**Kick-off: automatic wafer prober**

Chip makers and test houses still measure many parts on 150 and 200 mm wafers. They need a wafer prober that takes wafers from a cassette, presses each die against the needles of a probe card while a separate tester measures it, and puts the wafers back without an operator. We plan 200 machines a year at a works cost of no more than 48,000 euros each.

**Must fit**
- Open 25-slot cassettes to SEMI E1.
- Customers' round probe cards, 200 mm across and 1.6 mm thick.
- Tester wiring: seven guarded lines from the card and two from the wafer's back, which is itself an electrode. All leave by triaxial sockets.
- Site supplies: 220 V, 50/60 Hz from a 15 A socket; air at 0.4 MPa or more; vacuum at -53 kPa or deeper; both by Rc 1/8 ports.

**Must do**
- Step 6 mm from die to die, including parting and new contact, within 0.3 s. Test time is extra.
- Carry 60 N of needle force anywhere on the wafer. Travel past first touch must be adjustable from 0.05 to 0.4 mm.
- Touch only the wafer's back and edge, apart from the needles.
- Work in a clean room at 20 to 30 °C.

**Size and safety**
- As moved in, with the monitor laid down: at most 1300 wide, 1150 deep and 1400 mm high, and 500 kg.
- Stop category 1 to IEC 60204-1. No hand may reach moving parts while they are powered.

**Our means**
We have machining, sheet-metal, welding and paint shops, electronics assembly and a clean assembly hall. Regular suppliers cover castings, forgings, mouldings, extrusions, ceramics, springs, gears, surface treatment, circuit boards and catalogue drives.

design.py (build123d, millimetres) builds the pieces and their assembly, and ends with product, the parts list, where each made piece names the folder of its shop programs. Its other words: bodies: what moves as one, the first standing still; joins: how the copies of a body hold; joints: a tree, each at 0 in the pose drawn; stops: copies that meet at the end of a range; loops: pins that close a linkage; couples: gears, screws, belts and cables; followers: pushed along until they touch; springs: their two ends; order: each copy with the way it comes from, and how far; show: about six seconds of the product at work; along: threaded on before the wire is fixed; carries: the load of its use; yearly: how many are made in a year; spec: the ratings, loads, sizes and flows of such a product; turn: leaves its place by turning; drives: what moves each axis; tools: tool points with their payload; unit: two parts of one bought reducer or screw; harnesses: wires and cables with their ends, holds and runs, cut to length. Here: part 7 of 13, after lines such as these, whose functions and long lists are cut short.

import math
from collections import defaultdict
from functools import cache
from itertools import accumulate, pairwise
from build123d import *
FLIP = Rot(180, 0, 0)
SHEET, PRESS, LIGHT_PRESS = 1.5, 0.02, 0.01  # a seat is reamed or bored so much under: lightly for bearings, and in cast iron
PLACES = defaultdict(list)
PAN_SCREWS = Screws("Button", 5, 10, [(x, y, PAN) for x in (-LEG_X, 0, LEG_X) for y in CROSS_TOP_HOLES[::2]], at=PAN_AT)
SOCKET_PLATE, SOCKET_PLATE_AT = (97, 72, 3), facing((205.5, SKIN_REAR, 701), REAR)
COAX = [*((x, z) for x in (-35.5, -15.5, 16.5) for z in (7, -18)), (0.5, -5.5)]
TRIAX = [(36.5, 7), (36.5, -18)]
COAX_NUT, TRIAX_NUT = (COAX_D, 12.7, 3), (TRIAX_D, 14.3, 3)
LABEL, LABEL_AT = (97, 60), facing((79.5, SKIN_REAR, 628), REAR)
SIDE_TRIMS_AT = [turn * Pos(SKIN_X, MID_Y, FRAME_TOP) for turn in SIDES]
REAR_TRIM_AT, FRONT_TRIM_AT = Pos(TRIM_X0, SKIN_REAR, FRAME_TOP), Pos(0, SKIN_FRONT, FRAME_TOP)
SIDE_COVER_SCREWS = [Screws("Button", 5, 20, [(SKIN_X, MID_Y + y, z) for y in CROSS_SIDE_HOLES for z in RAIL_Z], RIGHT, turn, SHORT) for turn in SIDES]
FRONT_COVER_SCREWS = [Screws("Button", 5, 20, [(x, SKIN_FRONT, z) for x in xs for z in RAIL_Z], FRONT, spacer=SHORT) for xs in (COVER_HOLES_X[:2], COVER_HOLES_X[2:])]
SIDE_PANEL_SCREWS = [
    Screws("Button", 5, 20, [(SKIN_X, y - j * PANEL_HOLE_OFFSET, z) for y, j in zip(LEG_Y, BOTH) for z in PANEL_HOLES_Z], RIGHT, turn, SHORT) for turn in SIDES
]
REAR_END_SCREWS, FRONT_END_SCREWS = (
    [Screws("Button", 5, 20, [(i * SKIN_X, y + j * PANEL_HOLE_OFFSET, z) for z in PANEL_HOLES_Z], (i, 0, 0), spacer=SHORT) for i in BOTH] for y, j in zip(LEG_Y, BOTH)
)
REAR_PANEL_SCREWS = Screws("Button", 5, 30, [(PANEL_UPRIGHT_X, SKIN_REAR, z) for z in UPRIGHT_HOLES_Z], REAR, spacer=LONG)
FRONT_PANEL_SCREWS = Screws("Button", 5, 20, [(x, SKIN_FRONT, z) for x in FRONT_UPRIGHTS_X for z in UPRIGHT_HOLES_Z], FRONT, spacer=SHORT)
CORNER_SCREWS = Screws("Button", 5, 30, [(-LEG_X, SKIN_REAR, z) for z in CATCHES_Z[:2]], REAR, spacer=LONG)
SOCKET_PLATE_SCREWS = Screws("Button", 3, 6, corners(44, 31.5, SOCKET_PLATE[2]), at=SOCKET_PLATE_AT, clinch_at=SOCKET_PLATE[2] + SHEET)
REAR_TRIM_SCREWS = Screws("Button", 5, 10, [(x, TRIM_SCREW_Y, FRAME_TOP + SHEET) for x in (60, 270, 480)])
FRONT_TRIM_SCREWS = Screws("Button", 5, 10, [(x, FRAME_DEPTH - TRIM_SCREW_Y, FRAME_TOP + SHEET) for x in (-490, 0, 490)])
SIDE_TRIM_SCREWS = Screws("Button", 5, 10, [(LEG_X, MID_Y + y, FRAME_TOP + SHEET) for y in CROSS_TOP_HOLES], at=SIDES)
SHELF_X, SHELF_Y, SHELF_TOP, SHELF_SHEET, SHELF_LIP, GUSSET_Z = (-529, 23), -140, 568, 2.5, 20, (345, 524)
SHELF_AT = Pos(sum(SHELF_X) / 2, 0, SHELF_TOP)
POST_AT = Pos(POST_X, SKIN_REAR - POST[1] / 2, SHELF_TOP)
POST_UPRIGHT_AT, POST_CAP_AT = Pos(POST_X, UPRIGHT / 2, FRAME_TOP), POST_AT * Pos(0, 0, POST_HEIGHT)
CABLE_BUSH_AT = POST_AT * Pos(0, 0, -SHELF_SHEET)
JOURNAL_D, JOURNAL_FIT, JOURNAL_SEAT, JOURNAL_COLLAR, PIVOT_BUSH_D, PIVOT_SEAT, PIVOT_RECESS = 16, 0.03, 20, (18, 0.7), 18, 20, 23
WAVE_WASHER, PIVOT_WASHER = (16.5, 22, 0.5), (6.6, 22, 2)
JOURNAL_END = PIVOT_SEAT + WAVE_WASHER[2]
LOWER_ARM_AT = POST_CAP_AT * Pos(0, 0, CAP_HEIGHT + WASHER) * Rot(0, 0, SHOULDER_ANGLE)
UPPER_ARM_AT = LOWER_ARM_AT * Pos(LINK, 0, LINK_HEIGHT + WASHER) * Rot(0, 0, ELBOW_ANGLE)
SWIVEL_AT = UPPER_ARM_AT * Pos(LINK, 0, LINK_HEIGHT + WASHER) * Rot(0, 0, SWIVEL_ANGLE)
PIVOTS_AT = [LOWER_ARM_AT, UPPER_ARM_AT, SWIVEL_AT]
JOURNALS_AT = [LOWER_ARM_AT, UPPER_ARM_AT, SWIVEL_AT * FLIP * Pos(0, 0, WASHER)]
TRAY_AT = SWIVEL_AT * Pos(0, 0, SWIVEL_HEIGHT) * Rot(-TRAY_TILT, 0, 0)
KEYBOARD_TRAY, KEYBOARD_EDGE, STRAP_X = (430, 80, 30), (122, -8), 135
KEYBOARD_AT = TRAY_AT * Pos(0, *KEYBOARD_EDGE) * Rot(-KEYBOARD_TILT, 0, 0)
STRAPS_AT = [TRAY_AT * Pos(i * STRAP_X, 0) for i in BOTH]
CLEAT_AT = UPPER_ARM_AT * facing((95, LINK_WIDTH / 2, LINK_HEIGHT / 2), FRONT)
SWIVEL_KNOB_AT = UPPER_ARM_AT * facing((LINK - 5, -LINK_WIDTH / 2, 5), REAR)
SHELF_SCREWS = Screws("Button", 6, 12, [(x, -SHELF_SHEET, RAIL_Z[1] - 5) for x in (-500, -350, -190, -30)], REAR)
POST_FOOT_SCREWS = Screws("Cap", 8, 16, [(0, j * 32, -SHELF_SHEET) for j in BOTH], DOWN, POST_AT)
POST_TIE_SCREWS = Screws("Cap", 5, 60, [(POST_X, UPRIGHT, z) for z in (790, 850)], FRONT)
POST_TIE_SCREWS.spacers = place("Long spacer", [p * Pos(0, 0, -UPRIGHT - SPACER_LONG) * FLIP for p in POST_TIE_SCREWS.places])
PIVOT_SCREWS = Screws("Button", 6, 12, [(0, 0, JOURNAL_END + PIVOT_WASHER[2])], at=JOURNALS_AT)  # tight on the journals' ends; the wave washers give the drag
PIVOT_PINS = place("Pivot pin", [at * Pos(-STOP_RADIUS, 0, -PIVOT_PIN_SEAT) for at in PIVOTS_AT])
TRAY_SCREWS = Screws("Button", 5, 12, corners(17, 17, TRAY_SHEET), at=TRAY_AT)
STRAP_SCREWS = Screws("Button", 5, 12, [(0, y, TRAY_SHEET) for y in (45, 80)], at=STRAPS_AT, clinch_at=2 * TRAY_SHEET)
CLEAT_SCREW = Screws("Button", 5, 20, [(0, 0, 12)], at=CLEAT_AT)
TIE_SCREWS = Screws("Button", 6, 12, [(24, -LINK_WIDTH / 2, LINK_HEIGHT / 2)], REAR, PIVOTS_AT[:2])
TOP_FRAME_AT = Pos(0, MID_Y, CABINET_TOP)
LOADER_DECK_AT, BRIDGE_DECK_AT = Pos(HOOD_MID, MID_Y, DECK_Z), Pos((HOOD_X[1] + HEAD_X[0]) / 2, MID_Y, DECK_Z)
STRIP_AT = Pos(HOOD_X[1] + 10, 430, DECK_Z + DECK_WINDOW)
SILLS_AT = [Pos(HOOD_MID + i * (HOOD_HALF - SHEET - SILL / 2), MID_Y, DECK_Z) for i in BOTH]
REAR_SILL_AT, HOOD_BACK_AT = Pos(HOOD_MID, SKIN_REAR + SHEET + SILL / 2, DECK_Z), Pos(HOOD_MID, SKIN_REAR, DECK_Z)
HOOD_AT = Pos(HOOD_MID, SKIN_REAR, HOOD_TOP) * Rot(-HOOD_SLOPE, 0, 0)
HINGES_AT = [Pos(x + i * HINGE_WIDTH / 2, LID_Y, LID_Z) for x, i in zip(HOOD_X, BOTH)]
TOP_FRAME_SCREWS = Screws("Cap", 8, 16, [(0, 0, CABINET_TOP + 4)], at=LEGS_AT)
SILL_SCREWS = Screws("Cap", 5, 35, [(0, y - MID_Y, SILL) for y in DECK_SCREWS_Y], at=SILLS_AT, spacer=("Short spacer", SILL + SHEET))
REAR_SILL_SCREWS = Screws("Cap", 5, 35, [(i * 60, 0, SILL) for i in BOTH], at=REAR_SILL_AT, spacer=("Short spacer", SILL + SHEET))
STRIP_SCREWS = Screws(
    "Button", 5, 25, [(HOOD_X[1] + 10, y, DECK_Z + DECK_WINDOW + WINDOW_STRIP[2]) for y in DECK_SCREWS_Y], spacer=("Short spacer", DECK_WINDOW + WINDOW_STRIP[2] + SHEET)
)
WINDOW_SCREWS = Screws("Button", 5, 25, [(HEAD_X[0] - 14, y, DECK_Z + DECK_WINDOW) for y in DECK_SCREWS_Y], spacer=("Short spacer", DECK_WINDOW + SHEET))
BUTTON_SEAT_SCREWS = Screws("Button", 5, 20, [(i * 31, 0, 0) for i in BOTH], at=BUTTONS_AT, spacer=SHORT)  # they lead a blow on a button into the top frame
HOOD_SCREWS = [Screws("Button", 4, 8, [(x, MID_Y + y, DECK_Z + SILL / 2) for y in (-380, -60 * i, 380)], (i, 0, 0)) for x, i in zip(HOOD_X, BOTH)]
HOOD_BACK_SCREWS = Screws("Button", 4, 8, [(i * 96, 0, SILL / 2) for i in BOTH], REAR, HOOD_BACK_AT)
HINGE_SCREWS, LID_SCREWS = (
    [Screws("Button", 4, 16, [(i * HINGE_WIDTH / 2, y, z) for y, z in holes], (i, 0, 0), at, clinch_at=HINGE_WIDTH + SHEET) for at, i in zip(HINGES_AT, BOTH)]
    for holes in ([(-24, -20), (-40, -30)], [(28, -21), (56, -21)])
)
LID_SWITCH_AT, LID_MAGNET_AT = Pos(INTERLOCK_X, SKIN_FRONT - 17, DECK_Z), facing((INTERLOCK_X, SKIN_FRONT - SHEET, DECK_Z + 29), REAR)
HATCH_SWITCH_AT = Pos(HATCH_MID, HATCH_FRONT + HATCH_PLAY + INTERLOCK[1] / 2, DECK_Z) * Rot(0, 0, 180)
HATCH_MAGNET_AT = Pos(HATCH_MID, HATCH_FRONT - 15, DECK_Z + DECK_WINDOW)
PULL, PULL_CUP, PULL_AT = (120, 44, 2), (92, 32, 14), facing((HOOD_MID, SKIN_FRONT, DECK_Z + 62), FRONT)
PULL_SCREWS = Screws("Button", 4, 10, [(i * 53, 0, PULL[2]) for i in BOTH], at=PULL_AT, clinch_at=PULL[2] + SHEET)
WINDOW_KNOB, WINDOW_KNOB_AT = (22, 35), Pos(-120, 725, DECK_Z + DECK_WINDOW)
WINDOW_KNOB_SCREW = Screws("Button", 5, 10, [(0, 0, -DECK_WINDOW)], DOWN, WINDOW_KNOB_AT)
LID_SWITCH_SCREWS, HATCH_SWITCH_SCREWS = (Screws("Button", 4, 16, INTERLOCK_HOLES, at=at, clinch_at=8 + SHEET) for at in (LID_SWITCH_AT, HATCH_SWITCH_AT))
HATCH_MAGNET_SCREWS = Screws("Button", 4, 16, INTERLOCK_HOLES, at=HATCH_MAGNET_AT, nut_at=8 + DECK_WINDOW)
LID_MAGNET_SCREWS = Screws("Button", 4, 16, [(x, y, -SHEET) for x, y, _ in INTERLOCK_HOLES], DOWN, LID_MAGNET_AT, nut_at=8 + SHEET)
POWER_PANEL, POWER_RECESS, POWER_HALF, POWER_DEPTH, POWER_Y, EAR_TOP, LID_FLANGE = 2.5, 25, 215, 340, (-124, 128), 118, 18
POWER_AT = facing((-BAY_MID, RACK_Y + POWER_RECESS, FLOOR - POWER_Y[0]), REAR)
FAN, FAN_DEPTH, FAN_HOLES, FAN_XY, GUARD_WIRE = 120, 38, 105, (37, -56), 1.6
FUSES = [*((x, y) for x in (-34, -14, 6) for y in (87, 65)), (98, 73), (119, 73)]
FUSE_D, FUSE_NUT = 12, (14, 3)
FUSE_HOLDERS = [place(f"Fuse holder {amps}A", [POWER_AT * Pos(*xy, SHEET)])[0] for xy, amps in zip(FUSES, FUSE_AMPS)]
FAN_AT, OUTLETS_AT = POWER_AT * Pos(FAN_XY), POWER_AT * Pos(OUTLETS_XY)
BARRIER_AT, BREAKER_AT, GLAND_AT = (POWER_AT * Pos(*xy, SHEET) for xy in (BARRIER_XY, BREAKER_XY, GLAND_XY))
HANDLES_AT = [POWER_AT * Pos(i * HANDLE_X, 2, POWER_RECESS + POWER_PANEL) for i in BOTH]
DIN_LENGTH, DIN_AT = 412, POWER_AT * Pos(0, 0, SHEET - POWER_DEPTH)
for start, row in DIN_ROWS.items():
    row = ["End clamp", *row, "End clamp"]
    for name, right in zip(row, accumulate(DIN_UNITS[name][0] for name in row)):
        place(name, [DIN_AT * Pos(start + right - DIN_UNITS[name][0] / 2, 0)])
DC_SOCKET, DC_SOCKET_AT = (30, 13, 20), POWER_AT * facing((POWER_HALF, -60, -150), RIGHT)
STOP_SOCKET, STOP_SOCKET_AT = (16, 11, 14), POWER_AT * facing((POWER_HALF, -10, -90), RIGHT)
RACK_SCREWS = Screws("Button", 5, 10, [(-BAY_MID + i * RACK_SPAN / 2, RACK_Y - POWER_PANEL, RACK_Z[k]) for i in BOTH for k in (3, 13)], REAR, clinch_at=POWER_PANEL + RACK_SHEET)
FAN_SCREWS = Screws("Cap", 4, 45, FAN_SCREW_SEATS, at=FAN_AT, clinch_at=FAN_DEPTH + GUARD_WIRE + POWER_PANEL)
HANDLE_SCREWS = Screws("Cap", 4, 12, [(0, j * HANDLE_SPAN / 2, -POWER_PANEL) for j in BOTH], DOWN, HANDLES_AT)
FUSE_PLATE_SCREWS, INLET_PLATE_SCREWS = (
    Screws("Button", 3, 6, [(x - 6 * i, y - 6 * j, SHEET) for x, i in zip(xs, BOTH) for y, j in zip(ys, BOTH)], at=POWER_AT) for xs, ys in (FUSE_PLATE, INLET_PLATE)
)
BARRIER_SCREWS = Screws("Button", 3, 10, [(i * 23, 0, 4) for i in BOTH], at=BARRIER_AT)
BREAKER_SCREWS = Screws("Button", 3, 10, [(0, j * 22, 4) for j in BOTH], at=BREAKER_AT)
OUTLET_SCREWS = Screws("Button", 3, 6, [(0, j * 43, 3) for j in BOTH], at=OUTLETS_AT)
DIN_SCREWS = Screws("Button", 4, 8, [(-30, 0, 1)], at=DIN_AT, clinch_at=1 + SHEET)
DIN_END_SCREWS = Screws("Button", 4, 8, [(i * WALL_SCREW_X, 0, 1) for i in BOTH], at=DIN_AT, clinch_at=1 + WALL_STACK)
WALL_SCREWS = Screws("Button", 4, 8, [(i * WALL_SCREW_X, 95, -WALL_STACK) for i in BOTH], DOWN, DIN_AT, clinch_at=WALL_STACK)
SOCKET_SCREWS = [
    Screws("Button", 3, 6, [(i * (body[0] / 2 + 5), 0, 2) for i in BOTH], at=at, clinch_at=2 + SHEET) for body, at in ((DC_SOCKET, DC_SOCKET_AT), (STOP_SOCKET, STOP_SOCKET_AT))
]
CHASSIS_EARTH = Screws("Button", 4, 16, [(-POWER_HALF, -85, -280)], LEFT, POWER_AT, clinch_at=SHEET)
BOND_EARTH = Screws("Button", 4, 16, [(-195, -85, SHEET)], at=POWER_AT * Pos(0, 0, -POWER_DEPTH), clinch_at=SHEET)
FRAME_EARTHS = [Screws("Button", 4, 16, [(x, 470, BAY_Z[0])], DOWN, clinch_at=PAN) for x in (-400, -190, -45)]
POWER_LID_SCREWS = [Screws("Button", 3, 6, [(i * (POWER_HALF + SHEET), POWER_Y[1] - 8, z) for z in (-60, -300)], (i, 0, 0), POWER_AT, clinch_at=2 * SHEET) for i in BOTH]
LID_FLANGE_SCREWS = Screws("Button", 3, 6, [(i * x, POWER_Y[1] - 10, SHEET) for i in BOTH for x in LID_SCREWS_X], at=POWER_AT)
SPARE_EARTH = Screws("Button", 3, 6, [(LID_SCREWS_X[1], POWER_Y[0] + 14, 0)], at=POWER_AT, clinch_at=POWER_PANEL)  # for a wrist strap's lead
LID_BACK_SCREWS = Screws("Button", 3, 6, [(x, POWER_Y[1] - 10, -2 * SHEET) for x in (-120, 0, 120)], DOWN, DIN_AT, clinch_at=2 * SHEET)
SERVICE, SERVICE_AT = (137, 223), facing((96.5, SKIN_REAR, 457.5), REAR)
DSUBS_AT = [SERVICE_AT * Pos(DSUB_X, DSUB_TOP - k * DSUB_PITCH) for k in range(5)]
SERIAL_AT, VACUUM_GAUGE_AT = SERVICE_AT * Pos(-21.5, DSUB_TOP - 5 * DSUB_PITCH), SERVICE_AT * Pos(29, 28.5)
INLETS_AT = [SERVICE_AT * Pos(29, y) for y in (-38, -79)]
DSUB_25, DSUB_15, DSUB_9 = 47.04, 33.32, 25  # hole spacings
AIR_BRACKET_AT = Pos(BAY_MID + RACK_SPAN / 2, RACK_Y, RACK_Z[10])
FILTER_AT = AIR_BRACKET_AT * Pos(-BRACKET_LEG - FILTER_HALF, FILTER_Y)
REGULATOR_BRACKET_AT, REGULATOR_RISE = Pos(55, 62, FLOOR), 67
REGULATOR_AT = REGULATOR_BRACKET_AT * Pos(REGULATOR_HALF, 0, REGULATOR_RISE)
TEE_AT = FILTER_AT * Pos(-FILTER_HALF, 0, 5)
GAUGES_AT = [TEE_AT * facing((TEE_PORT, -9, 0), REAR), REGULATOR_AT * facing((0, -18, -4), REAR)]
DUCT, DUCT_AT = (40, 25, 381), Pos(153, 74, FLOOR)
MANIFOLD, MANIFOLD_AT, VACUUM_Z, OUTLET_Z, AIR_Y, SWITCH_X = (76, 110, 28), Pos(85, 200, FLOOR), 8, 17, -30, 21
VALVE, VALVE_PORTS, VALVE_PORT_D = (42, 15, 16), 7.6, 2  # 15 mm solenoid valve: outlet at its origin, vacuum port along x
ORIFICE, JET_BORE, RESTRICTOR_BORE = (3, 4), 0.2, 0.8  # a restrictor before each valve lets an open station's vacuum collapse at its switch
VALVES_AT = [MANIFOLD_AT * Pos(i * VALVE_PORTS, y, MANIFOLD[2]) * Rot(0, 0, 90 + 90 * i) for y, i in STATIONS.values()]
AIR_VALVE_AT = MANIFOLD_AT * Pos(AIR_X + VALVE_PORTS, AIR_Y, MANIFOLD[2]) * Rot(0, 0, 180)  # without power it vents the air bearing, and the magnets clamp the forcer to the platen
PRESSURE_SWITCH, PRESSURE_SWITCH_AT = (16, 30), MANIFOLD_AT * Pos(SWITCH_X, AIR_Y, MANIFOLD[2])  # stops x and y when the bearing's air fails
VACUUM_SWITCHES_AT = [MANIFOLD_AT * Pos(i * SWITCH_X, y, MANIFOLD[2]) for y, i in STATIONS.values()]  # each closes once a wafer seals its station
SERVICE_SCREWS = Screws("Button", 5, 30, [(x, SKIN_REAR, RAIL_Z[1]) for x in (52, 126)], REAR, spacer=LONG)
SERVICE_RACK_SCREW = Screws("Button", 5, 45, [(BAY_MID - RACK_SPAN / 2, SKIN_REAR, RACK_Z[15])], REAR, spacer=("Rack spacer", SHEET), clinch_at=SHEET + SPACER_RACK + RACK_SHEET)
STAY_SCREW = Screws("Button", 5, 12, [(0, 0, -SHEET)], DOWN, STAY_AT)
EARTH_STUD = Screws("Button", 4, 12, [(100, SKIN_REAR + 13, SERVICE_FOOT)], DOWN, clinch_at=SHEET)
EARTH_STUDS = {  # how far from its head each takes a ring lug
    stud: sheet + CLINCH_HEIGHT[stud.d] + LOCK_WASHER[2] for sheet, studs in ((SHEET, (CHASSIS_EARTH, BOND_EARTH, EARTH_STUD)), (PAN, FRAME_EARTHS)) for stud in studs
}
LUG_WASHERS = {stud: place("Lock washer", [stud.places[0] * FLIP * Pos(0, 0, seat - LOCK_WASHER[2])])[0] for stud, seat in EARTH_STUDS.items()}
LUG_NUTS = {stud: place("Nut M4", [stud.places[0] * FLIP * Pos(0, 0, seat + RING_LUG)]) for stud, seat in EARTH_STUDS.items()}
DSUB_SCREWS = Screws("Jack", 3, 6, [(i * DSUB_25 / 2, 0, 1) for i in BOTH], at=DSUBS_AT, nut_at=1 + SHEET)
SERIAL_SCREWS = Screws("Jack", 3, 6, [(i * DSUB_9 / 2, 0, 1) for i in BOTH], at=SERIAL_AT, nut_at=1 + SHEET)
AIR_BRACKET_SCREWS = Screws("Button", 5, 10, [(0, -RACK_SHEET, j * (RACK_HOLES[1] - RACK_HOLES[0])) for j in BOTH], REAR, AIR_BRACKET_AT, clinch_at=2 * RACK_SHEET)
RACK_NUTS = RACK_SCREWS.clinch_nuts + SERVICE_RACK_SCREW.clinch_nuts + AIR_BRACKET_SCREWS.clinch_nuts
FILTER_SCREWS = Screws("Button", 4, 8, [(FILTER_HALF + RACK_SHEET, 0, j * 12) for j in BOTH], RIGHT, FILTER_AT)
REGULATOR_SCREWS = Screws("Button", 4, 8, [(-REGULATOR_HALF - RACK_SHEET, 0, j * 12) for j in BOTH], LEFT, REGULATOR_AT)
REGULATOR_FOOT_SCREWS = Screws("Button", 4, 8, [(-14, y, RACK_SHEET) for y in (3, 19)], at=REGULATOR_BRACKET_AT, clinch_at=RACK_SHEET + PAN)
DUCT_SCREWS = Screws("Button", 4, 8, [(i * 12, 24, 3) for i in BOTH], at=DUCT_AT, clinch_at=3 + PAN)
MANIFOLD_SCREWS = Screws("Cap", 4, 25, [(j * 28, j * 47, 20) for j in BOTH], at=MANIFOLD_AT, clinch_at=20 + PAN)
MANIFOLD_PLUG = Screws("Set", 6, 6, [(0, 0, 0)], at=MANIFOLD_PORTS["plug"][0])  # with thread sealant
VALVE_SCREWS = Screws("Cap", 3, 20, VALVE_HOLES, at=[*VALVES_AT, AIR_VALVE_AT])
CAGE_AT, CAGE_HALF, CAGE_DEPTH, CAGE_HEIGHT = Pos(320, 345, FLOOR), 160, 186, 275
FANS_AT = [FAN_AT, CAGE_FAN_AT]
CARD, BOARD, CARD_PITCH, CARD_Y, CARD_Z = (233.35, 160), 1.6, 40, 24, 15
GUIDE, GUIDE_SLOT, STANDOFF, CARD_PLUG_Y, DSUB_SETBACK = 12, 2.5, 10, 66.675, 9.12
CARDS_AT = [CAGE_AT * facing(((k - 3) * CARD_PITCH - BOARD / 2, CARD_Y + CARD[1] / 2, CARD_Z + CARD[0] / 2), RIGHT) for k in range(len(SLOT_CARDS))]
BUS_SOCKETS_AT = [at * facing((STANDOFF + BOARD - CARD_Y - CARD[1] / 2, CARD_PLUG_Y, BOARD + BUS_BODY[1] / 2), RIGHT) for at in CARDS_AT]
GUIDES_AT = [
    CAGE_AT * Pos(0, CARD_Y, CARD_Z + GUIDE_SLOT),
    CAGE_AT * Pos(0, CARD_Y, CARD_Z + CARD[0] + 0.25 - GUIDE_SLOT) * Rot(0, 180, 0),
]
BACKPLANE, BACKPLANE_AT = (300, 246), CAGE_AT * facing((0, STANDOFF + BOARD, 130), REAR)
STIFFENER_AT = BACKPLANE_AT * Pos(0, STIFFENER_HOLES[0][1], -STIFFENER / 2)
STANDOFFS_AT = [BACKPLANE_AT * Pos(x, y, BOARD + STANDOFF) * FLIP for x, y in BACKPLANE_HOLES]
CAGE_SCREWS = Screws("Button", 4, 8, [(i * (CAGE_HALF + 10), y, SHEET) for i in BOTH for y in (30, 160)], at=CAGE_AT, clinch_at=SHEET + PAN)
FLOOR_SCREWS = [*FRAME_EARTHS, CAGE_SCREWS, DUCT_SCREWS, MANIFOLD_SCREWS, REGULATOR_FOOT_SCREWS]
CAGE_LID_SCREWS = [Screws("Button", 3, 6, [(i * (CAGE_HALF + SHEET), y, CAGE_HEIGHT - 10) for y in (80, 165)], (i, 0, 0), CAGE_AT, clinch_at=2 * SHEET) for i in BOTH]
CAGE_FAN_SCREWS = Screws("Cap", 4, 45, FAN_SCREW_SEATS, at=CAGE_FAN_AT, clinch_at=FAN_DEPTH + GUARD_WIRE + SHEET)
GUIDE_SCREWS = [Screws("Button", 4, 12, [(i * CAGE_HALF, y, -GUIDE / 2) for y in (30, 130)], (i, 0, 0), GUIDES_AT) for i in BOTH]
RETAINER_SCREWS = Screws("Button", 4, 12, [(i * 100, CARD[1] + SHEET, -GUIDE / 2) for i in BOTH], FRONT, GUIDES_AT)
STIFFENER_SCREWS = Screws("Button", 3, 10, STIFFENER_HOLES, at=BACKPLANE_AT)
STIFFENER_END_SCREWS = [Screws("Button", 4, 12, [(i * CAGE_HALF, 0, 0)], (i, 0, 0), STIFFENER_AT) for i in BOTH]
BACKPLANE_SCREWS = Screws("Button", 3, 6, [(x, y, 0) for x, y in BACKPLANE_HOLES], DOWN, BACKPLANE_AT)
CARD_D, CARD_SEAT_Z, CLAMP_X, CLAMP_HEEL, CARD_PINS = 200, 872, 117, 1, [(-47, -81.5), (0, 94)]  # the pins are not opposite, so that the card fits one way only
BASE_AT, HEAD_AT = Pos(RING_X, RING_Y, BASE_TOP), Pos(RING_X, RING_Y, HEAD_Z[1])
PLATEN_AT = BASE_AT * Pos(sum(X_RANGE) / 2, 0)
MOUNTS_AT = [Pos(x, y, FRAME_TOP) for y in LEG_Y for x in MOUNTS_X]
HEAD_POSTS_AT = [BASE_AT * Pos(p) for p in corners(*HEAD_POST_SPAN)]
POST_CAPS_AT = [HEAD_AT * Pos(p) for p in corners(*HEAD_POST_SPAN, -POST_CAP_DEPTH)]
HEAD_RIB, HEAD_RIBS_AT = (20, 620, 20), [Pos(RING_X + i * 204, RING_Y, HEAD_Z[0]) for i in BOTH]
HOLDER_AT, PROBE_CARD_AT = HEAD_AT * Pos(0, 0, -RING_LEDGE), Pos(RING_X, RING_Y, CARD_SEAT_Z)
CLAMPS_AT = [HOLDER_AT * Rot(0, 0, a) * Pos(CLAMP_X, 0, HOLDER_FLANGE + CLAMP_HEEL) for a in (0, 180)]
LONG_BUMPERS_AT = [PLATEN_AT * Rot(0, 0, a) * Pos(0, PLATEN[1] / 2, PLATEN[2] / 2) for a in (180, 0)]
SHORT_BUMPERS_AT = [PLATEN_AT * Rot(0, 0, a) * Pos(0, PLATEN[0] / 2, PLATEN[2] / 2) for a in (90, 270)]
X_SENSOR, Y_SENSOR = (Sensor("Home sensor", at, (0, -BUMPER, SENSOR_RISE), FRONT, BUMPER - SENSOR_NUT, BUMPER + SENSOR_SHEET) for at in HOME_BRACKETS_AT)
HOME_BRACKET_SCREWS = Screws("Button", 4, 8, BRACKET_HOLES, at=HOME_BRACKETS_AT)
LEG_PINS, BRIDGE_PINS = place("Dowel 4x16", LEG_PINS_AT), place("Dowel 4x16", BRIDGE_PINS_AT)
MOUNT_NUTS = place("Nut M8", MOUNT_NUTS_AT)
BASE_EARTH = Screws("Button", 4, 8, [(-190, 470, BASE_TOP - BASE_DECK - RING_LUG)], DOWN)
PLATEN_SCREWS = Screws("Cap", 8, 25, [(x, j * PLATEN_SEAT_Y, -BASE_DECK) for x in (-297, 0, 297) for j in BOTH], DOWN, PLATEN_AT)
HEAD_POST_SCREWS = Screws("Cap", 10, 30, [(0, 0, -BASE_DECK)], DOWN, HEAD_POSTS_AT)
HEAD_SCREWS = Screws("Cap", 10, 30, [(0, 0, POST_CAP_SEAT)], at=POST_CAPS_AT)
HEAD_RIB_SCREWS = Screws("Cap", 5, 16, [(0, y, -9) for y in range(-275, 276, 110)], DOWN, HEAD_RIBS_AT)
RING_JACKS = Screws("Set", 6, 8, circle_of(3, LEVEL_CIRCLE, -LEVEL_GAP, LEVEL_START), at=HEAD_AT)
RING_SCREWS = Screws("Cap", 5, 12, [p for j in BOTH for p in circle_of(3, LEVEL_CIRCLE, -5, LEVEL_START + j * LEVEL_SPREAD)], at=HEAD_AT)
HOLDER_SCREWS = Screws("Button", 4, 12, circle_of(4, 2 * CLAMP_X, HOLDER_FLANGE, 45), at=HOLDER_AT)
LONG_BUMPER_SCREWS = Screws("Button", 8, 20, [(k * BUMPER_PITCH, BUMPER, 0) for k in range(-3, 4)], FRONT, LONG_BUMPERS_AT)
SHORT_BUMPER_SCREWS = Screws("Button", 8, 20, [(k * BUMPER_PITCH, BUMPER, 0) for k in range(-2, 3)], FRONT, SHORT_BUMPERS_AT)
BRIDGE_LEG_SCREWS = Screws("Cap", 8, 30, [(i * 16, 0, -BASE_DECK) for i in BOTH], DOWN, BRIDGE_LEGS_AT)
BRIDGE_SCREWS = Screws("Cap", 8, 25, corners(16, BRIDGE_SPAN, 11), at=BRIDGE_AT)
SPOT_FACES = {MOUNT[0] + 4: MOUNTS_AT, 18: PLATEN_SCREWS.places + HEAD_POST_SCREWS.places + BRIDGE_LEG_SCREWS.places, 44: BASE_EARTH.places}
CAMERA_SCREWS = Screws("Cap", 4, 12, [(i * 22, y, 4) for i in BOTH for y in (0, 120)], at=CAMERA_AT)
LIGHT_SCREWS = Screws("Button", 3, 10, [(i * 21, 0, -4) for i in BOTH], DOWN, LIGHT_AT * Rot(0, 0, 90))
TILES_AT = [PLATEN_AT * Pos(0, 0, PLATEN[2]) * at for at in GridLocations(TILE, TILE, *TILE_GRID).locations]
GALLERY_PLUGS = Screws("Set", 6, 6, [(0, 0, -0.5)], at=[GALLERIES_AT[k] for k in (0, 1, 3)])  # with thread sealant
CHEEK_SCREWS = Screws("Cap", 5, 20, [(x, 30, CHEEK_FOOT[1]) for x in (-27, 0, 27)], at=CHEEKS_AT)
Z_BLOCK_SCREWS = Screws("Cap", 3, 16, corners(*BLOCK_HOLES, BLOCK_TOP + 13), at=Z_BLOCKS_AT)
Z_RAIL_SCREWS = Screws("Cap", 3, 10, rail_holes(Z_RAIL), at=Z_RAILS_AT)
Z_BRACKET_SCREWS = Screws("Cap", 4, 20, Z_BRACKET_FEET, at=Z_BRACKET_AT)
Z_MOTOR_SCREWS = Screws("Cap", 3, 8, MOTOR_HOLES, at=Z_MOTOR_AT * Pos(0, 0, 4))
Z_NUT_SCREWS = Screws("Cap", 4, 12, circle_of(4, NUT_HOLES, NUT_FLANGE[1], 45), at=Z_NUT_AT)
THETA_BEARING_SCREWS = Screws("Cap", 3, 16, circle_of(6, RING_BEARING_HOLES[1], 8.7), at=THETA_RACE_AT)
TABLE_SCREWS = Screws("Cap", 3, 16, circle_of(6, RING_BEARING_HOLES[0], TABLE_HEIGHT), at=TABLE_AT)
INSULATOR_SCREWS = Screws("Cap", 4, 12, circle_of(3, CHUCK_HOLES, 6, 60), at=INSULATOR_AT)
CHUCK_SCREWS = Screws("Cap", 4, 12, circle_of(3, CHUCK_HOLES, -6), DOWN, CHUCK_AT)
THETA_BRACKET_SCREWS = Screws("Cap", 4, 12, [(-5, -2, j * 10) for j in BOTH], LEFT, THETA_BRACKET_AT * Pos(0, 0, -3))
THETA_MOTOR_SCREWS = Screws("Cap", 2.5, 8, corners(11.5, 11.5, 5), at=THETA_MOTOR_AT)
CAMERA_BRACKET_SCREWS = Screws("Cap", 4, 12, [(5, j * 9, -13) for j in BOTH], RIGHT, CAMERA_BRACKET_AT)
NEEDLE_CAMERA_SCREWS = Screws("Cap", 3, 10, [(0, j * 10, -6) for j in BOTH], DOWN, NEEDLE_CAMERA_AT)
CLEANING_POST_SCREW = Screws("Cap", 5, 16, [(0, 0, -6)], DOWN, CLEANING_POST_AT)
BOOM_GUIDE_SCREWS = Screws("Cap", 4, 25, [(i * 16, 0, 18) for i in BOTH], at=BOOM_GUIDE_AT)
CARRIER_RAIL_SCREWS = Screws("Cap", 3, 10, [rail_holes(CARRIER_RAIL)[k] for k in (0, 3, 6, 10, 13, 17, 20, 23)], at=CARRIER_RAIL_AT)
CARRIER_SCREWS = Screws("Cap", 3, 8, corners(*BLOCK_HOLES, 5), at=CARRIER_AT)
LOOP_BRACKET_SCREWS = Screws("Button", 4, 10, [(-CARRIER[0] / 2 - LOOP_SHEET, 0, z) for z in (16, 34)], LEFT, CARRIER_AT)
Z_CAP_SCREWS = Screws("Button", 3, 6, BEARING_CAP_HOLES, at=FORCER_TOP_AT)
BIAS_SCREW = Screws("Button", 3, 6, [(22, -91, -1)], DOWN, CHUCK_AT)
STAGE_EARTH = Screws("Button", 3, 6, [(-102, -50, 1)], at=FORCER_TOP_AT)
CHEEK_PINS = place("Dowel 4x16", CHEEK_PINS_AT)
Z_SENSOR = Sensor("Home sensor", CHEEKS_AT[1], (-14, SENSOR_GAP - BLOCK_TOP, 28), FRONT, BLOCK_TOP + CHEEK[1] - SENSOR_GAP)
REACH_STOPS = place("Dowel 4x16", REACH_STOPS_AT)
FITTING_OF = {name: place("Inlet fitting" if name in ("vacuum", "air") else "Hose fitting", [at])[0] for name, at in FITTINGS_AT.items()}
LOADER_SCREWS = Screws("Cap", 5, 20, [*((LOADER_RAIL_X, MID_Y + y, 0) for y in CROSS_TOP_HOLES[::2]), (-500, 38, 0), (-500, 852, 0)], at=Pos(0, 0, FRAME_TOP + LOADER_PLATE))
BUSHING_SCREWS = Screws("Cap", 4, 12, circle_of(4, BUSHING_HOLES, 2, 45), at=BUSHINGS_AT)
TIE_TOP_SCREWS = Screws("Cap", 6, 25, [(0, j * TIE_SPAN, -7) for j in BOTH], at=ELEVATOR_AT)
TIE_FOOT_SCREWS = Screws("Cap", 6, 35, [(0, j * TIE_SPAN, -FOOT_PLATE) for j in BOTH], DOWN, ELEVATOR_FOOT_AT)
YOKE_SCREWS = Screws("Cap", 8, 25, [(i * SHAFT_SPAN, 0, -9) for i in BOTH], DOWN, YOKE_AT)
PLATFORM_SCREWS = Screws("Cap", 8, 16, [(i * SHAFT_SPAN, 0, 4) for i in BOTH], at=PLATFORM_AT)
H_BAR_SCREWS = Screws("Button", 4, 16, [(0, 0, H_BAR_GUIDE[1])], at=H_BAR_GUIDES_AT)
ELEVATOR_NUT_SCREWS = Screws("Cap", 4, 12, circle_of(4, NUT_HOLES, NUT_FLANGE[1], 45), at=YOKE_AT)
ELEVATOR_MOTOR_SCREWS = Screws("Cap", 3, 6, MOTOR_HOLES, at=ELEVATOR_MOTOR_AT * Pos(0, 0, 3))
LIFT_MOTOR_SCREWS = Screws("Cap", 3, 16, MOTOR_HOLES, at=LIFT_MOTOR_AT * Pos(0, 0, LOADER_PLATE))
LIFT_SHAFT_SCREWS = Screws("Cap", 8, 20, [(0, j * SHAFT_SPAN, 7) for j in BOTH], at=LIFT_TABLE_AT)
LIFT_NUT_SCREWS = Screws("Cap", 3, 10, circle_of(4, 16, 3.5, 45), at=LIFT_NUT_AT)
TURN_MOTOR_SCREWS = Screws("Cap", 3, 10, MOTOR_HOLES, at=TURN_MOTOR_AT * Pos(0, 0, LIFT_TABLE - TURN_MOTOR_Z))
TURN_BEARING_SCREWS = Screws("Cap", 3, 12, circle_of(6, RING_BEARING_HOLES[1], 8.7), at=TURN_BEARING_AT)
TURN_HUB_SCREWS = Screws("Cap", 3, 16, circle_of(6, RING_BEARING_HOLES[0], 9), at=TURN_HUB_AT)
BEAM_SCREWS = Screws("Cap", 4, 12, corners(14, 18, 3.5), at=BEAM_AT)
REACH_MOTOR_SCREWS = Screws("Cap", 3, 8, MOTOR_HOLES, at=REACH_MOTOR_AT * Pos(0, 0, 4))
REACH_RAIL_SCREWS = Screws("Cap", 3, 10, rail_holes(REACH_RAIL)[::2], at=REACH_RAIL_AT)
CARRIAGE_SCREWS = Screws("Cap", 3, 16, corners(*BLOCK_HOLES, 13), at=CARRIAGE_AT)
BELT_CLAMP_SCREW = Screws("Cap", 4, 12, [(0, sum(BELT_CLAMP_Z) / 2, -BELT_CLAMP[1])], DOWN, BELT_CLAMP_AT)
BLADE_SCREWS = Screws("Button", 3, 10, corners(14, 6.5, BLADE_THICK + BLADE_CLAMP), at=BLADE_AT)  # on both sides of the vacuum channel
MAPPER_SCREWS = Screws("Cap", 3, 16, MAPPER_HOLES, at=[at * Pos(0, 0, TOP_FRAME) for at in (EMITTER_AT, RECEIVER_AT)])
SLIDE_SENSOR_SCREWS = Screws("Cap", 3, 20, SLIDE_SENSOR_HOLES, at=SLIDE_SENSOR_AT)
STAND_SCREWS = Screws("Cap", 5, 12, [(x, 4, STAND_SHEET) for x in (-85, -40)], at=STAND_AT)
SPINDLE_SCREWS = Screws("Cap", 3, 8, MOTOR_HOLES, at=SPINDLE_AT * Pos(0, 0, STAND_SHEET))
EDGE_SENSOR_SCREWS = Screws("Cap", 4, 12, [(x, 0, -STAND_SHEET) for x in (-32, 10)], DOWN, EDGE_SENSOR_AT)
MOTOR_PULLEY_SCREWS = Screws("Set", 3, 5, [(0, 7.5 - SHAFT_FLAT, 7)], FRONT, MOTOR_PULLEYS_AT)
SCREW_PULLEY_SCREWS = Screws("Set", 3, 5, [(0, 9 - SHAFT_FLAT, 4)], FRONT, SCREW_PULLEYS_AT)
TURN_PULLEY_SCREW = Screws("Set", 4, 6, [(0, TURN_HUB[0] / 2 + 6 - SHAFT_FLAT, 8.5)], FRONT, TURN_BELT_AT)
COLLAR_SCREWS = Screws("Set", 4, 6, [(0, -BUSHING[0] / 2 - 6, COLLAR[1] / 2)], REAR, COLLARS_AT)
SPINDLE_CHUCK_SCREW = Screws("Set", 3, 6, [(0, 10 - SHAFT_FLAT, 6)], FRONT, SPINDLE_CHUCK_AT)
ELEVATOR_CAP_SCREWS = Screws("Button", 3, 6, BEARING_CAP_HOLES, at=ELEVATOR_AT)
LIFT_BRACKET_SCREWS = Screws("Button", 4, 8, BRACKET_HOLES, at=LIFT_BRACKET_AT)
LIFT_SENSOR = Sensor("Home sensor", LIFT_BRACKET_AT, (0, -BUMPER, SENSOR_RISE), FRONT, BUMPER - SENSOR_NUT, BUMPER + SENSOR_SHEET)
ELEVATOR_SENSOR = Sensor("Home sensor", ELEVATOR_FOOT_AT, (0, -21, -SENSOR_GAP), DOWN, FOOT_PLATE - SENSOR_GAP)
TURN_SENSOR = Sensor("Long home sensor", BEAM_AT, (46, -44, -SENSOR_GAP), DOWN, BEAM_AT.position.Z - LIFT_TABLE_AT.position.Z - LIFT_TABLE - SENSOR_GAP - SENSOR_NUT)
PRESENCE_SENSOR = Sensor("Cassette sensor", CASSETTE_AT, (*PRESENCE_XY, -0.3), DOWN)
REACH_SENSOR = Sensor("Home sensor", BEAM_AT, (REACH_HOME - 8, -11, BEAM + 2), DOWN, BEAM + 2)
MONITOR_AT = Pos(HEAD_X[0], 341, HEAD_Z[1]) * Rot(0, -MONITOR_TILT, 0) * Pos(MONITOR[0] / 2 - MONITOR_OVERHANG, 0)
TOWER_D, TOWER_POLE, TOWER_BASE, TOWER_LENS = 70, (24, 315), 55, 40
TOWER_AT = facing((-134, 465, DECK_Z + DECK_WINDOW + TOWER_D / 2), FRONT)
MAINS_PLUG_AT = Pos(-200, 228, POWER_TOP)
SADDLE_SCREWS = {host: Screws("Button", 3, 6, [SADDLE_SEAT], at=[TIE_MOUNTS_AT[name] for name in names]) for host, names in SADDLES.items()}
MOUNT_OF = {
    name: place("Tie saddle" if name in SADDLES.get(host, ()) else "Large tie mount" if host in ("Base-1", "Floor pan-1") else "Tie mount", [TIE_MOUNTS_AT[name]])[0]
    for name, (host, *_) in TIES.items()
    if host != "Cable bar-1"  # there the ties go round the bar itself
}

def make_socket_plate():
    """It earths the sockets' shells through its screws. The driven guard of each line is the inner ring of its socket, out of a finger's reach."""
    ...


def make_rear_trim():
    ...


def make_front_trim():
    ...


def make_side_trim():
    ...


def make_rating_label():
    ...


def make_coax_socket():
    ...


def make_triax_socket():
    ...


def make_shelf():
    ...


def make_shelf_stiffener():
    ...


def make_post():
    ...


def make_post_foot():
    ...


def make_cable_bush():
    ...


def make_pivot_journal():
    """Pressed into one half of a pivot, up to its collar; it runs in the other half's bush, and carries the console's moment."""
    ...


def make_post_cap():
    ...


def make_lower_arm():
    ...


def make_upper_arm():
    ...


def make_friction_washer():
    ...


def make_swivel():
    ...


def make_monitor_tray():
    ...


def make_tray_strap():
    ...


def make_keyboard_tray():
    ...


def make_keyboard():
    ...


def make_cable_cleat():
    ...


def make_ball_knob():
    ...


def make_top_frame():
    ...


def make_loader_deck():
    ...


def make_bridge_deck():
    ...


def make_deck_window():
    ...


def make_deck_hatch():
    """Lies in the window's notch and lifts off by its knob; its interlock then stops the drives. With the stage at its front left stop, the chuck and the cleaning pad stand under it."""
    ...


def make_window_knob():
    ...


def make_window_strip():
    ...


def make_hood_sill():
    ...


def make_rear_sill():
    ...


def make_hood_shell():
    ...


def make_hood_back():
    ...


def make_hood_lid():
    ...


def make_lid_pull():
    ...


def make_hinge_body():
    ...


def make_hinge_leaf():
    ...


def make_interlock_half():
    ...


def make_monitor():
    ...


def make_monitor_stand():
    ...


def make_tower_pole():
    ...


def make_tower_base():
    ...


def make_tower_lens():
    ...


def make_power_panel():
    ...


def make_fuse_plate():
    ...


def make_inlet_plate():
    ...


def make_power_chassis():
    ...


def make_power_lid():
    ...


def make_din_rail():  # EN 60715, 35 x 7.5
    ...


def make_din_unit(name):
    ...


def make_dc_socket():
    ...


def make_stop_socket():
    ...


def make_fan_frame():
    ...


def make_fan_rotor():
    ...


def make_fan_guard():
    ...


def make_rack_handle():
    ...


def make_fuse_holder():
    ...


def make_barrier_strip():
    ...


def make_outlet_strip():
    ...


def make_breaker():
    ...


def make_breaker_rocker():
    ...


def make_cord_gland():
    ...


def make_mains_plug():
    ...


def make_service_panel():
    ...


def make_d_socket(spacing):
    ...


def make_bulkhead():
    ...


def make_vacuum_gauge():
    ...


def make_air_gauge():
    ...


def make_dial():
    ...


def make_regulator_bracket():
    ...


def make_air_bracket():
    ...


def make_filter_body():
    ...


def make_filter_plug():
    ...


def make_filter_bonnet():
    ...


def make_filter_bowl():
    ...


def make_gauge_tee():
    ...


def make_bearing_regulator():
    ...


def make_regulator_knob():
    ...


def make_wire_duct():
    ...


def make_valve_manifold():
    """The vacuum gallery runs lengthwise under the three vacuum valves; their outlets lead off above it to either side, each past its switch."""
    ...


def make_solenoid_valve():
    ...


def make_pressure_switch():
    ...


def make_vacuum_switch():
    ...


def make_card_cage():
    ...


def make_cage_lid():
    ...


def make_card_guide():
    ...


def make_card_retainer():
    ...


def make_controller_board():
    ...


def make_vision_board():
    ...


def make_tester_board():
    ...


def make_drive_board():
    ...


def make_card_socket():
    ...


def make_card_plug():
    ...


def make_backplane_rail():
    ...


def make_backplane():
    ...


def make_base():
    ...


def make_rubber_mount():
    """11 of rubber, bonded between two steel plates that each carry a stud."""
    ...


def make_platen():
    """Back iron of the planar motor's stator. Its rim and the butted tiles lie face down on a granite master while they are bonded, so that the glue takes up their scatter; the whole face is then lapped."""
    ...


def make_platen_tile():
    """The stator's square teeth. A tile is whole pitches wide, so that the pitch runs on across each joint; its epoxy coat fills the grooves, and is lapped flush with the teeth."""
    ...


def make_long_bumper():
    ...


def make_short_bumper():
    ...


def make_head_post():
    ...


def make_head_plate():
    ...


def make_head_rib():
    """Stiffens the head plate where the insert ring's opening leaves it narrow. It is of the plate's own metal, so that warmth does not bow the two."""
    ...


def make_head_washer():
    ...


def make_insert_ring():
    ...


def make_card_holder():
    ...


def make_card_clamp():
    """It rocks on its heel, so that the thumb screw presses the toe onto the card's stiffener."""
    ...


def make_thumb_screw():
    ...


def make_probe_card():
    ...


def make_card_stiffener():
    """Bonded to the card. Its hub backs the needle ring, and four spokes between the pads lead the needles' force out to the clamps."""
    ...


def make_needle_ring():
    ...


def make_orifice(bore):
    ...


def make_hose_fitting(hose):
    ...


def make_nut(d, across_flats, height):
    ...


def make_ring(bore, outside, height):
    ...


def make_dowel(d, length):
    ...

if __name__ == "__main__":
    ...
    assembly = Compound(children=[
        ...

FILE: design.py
        SOCKET_PLATE_AT * make_socket_plate(),  # Socket plate-1
        *[SOCKET_PLATE_AT * Pos(x, y, SOCKET_PLATE[2]) * make_coax_socket() for x, y in COAX],  # Coax socket
        *[SOCKET_PLATE_AT * Pos(x, y, SOCKET_PLATE[2]) * make_triax_socket() for x, y in TRIAX],  # Triax socket
        *[SOCKET_PLATE_AT * Pos(xy) * FLIP * make_nut(*COAX_NUT) for xy in COAX],  # Coax nut
        *[SOCKET_PLATE_AT * Pos(xy) * FLIP * make_nut(*TRIAX_NUT) for xy in TRIAX],  # Triax nut
        LABEL_AT * make_rating_label(),  # Rating label-1
        REAR_TRIM_AT * make_rear_trim(),  # Rear trim-1
        FRONT_TRIM_AT * make_front_trim(),  # Front trim-1
        *[at * make_side_trim() for at in SIDE_TRIMS_AT],  # Side trim
        SHELF_AT * make_shelf(),  # Shelf-1
        SHELF_AT * Pos(0, SHELF_Y + SHELF_SHEET) * make_shelf_stiffener(),  # Shelf stiffener-1
        POST_AT * make_post(),  # Post-1
        POST_AT * make_post_foot(),  # Post foot-1
        CABLE_BUSH_AT * make_cable_bush(),  # Cable bush-1
        POST_CAP_AT * make_post_cap(),  # Post cap-1
        LOWER_ARM_AT * make_lower_arm(),  # Lower arm-1
        UPPER_ARM_AT * make_upper_arm(),  # Upper arm-1
        SWIVEL_AT * make_swivel(),  # Swivel-1
        *[at * make_friction_washer() for at in PIVOTS_AT],  # Friction washer
        *[at * make_pivot_journal() for at in JOURNALS_AT],  # Pivot journal
        *[at * make_ring(JOURNAL_D, PIVOT_BUSH_D + PRESS, PIVOT_SEAT) for at in JOURNALS_AT],  # Pivot bush
        *[at * Pos(0, 0, PIVOT_SEAT) * make_ring(*WAVE_WASHER) for at in JOURNALS_AT],  # Wave washer
        *[at * Pos(0, 0, JOURNAL_END) * make_ring(*PIVOT_WASHER) for at in JOURNALS_AT],  # Pivot washer
        CLEAT_AT * make_cable_cleat(),  # Cable cleat-1
        SWIVEL_KNOB_AT * make_ball_knob(),  # Arm knob-1
        TRAY_AT * make_monitor_tray(),  # Monitor tray-1
        *[at * make_tray_strap() for at in STRAPS_AT],  # Tray strap
        KEYBOARD_AT * make_keyboard_tray(),  # Keyboard tray-1
        KEYBOARD_AT * Pos(0, KEYBOARD_TRAY[1] / 2, SHEET) * make_keyboard(),  # Keyboard-1
        TOP_FRAME_AT * make_top_frame(),  # Top frame-1
        LOADER_DECK_AT * make_loader_deck(),  # Loader deck-1
        BRIDGE_DECK_AT * make_bridge_deck(),  # Bridge deck-1
        BRIDGE_DECK_AT * make_deck_window(),  # Deck window-1
        BRIDGE_DECK_AT * make_deck_hatch(),  # Deck hatch-1
        WINDOW_KNOB_AT * make_window_knob(),  # Window knob-1
        STRIP_AT * make_window_strip(),  # Window strip-1
        *[at * Rot(0, 0, turn) * make_hood_sill() for at, turn in zip(SILLS_AT, (180, 0))],  # Hood sill
        REAR_SILL_AT * make_rear_sill(),  # Rear sill-1
        HOOD_AT * make_hood_shell(),  # Hood shell-1
        HOOD_BACK_AT * make_hood_back(),  # Hood back-1
        HOOD_AT * make_hood_lid(),  # Hood lid-1
        PULL_AT * make_lid_pull(),  # Lid pull-1
        *[at * make_hinge_body() for at in HINGES_AT],  # Hinge body
        *[at * make_hinge_leaf() for at in HINGES_AT],  # Hinge leaf
        *[at * make_interlock_half() for at in (LID_SWITCH_AT, HATCH_SWITCH_AT)],  # Lid switch
        *[at * make_interlock_half() for at in (LID_MAGNET_AT, HATCH_MAGNET_AT)],  # Lid magnet
        MONITOR_AT * make_monitor(),  # Monitor-1
        MONITOR_AT * make_monitor_stand(),  # Monitor stand-1
        TOWER_AT * make_tower_pole(),  # Tower pole-1
        TOWER_AT * make_tower_base(),  # Tower base-1
        TOWER_AT * Pos(0, 0, TOWER_BASE) * make_tower_lens(),  # Smoked lens-1
        TOWER_AT * Pos(0, 0, TOWER_BASE + TOWER_LENS) * make_tower_lens(),  # Green lens-1
        POWER_AT * make_power_panel(),  # Power panel-1
        POWER_AT * make_fuse_plate(),  # Fuse plate-1
        POWER_AT * make_inlet_plate(),  # Inlet plate-1
        POWER_AT * make_power_chassis(),  # Power chassis-1
        POWER_AT * make_power_lid(),  # Power lid-1
        DIN_AT * make_din_rail(),  # DIN rail-1
        *[at * make_din_unit("End clamp") for at in PLACES["End clamp"]],  # End clamp
        *[at * make_din_unit("Terminal block") for at in PLACES["Terminal block"]],  # Terminal block
        *[at * make_din_unit("Mains filter") for at in PLACES["Mains filter"]],  # Mains filter
        *[at * make_din_unit("Safety relay") for at in PLACES["Safety relay"]],  # Safety relay
        *[at * make_din_unit("Logic supply") for at in PLACES["Logic supply"]],  # Logic supply
        *[at * make_din_unit("Stepper supply") for at in PLACES["Stepper supply"]],  # Stepper supply
        *[at * make_din_unit("Forcer supply") for at in PLACES["Forcer supply"]],  # Forcer supply
        DC_SOCKET_AT * make_dc_socket(),  # DC socket-1
        STOP_SOCKET_AT * make_stop_socket(),  # Stop socket-1
        *[at * make_fan_frame() for at in FANS_AT],  # Fan frame
        *[at * make_fan_rotor() for at in FANS_AT],  # Fan rotor
        *[at * Pos(0, 0, FAN_DEPTH) * make_fan_guard() for at in FANS_AT],  # Fan guard
        *[at * make_rack_handle() for at in HANDLES_AT],  # Rack handle
        *[at * make_fuse_holder() for at in PLACES["Fuse holder 2A"]],  # Fuse holder 2A
        *[at * make_fuse_holder() for at in PLACES["Fuse holder 3.15A"]],  # Fuse holder 3.15A
        *[at * make_fuse_holder() for at in PLACES["Fuse holder 5A"]],  # Fuse holder 5A
        *[POWER_AT * Pos(*xy, -POWER_PANEL) * FLIP * make_nut(FUSE_D, *FUSE_NUT) for xy in FUSES],  # Fuse holder nut
        BARRIER_AT * make_barrier_strip(),  # Barrier strip-1
        OUTLETS_AT * make_outlet_strip(),  # Outlet strip-1
        BREAKER_AT * make_breaker(),  # Breaker-1
        BREAKER_AT * make_breaker_rocker(),  # Breaker rocker-1
        GLAND_AT * make_cord_gland(),  # Cord gland-1
        GLAND_AT * Pos(0, 0, -SHEET - POWER_PANEL - 5) * make_nut(20, 26, 5),  # Gland nut-1
        MAINS_PLUG_AT * make_mains_plug(),  # Mains plug-1
        SERVICE_AT * make_service_panel(),  # Service panel-1
        *[at * make_d_socket(DSUB_25) for at in DSUBS_AT[:3]],  # Tester plug
        *[at * make_d_socket(DSUB_25) for at in DSUBS_AT[3:]],  # Bus socket
        SERIAL_AT * make_d_socket(DSUB_9),  # Serial socket-1
        INLETS_AT[0] * make_bulkhead(),  # Air bulkhead-1
        INLETS_AT[1] * make_bulkhead(),  # Vacuum bulkhead-1
        *[at * Pos(0, 0, -SHEET - 4) * make_nut(14, 17, 4) for at in INLETS_AT],  # Bulkhead nut
        VACUUM_GAUGE_AT * make_vacuum_gauge(),  # Vacuum gauge-1
        VACUUM_GAUGE_AT * Pos(0, 0, 1) * make_dial(),  # Vacuum dial-1
        VACUUM_GAUGE_AT * Pos(0, 0, -SHEET - 6) * make_ring(40, 47, 6),  # Gauge nut-1
        AIR_BRACKET_AT * make_air_bracket(),  # Air bracket-1
        REGULATOR_BRACKET_AT * make_regulator_bracket(),  # Regulator bracket-1
        FILTER_AT * make_filter_body(),  # Filter body-1
        FILTER_AT * make_filter_plug(),  # Filter plug-1
        FILTER_AT * make_filter_bonnet(),  # Filter bonnet-1
        FILTER_AT * make_filter_bowl(),  # Filter bowl-1
        TEE_AT * make_gauge_tee(),  # Gauge tee-1
        REGULATOR_AT * make_bearing_regulator(),  # Bearing regulator-1
        REGULATOR_AT * make_regulator_knob(),  # Regulator knob-1
        *[at * make_air_gauge() for at in GAUGES_AT],  # Air gauge
        *[at * Pos(0, 0, 20) * make_dial() for at in GAUGES_AT],  # Air dial
        DUCT_AT * make_wire_duct(),  # Wire duct-1
        MANIFOLD_AT * make_valve_manifold(),  # Valve manifold-1
        *[at * Pos(VALVE_PORTS, 0, -ORIFICE[1]) * make_orifice(RESTRICTOR_BORE) for at in VALVES_AT],  # Vacuum restrictor
        *[at * make_solenoid_valve() for at in VALVES_AT],  # Solenoid valve
        AIR_VALVE_AT * make_solenoid_valve(),  # Air valve-1
        PRESSURE_SWITCH_AT * make_pressure_switch(),  # Pressure switch-1
        *[at * make_vacuum_switch() for at in VACUUM_SWITCHES_AT],  # Vacuum switch
        *[at * make_hose_fitting(6) for at in PLACES["Inlet fitting"]],  # Inlet fitting
        CAGE_AT * make_card_cage(),  # Card cage-1
        CAGE_AT * make_cage_lid(),  # Cage lid-1
        *[at * make_card_guide() for at in GUIDES_AT],  # Card guide
        *[at * make_card_retainer() for at in GUIDES_AT],  # Card retainer
        *[at * make_ring(3, 4.2, STANDOFF) for at in STANDOFFS_AT],  # Standoff
        BACKPLANE_AT * make_backplane(),  # Backplane-1
        STIFFENER_AT * make_backplane_rail(),  # Backplane rail-1
        *[at * make_drive_board() for at in CARDS_AT[:4]],  # Drive board
        CARDS_AT[4] * make_vision_board(),  # Vision board-1
        CARDS_AT[5] * make_tester_board(),  # Tester board-1
        CARDS_AT[6] * make_controller_board(),  # Controller board-1
        *[at * make_card_socket() for at in BUS_SOCKETS_AT],  # Card socket
        *[at * make_card_plug() for at in BUS_SOCKETS_AT],  # Card plug
        *[at * make_rubber_mount() for at in MOUNTS_AT],  # Rubber mount
        BASE_AT * make_base(),  # Base-1
        PLATEN_AT * make_platen(),  # Platen-1
        *[Part(make_platen_tile().wrapped.Moved(at.wrapped)) for at in TILES_AT],  # Platen tile
        *[at * make_long_bumper() for at in LONG_BUMPERS_AT],  # Long bumper
        *[at * make_short_bumper() for at in SHORT_BUMPERS_AT],  # Short bumper
        *[at * make_head_post() for at in HEAD_POSTS_AT],  # Head post
        HEAD_AT * make_head_plate(),  # Head plate-1
        *[at * make_head_rib() for at in HEAD_RIBS_AT],  # Head rib
        *[at * make_head_washer() for at in POST_CAPS_AT],  # Head washer
        HEAD_AT * make_insert_ring(),  # Insert ring-1
        HOLDER_AT * make_card_holder(),  # Card holder-1
        *[PROBE_CARD_AT * Pos(*p, -3) * make_dowel(3, 6) for p in CARD_PINS],  # Card pin
        *[at * make_card_clamp() for at in CLAMPS_AT],  # Card clamp
        *[at * Pos(0, 0, 3) * make_thumb_screw() for at in CLAMPS_AT],  # Thumb screw
        PROBE_CARD_AT * make_probe_card(),  # Probe card-1
        PROBE_CARD_AT * make_needle_ring(),  # Needle ring-1
        PROBE_CARD_AT * Pos(0, 0, BOARD) * make_card_stiffener(),  # Card stiffener-1
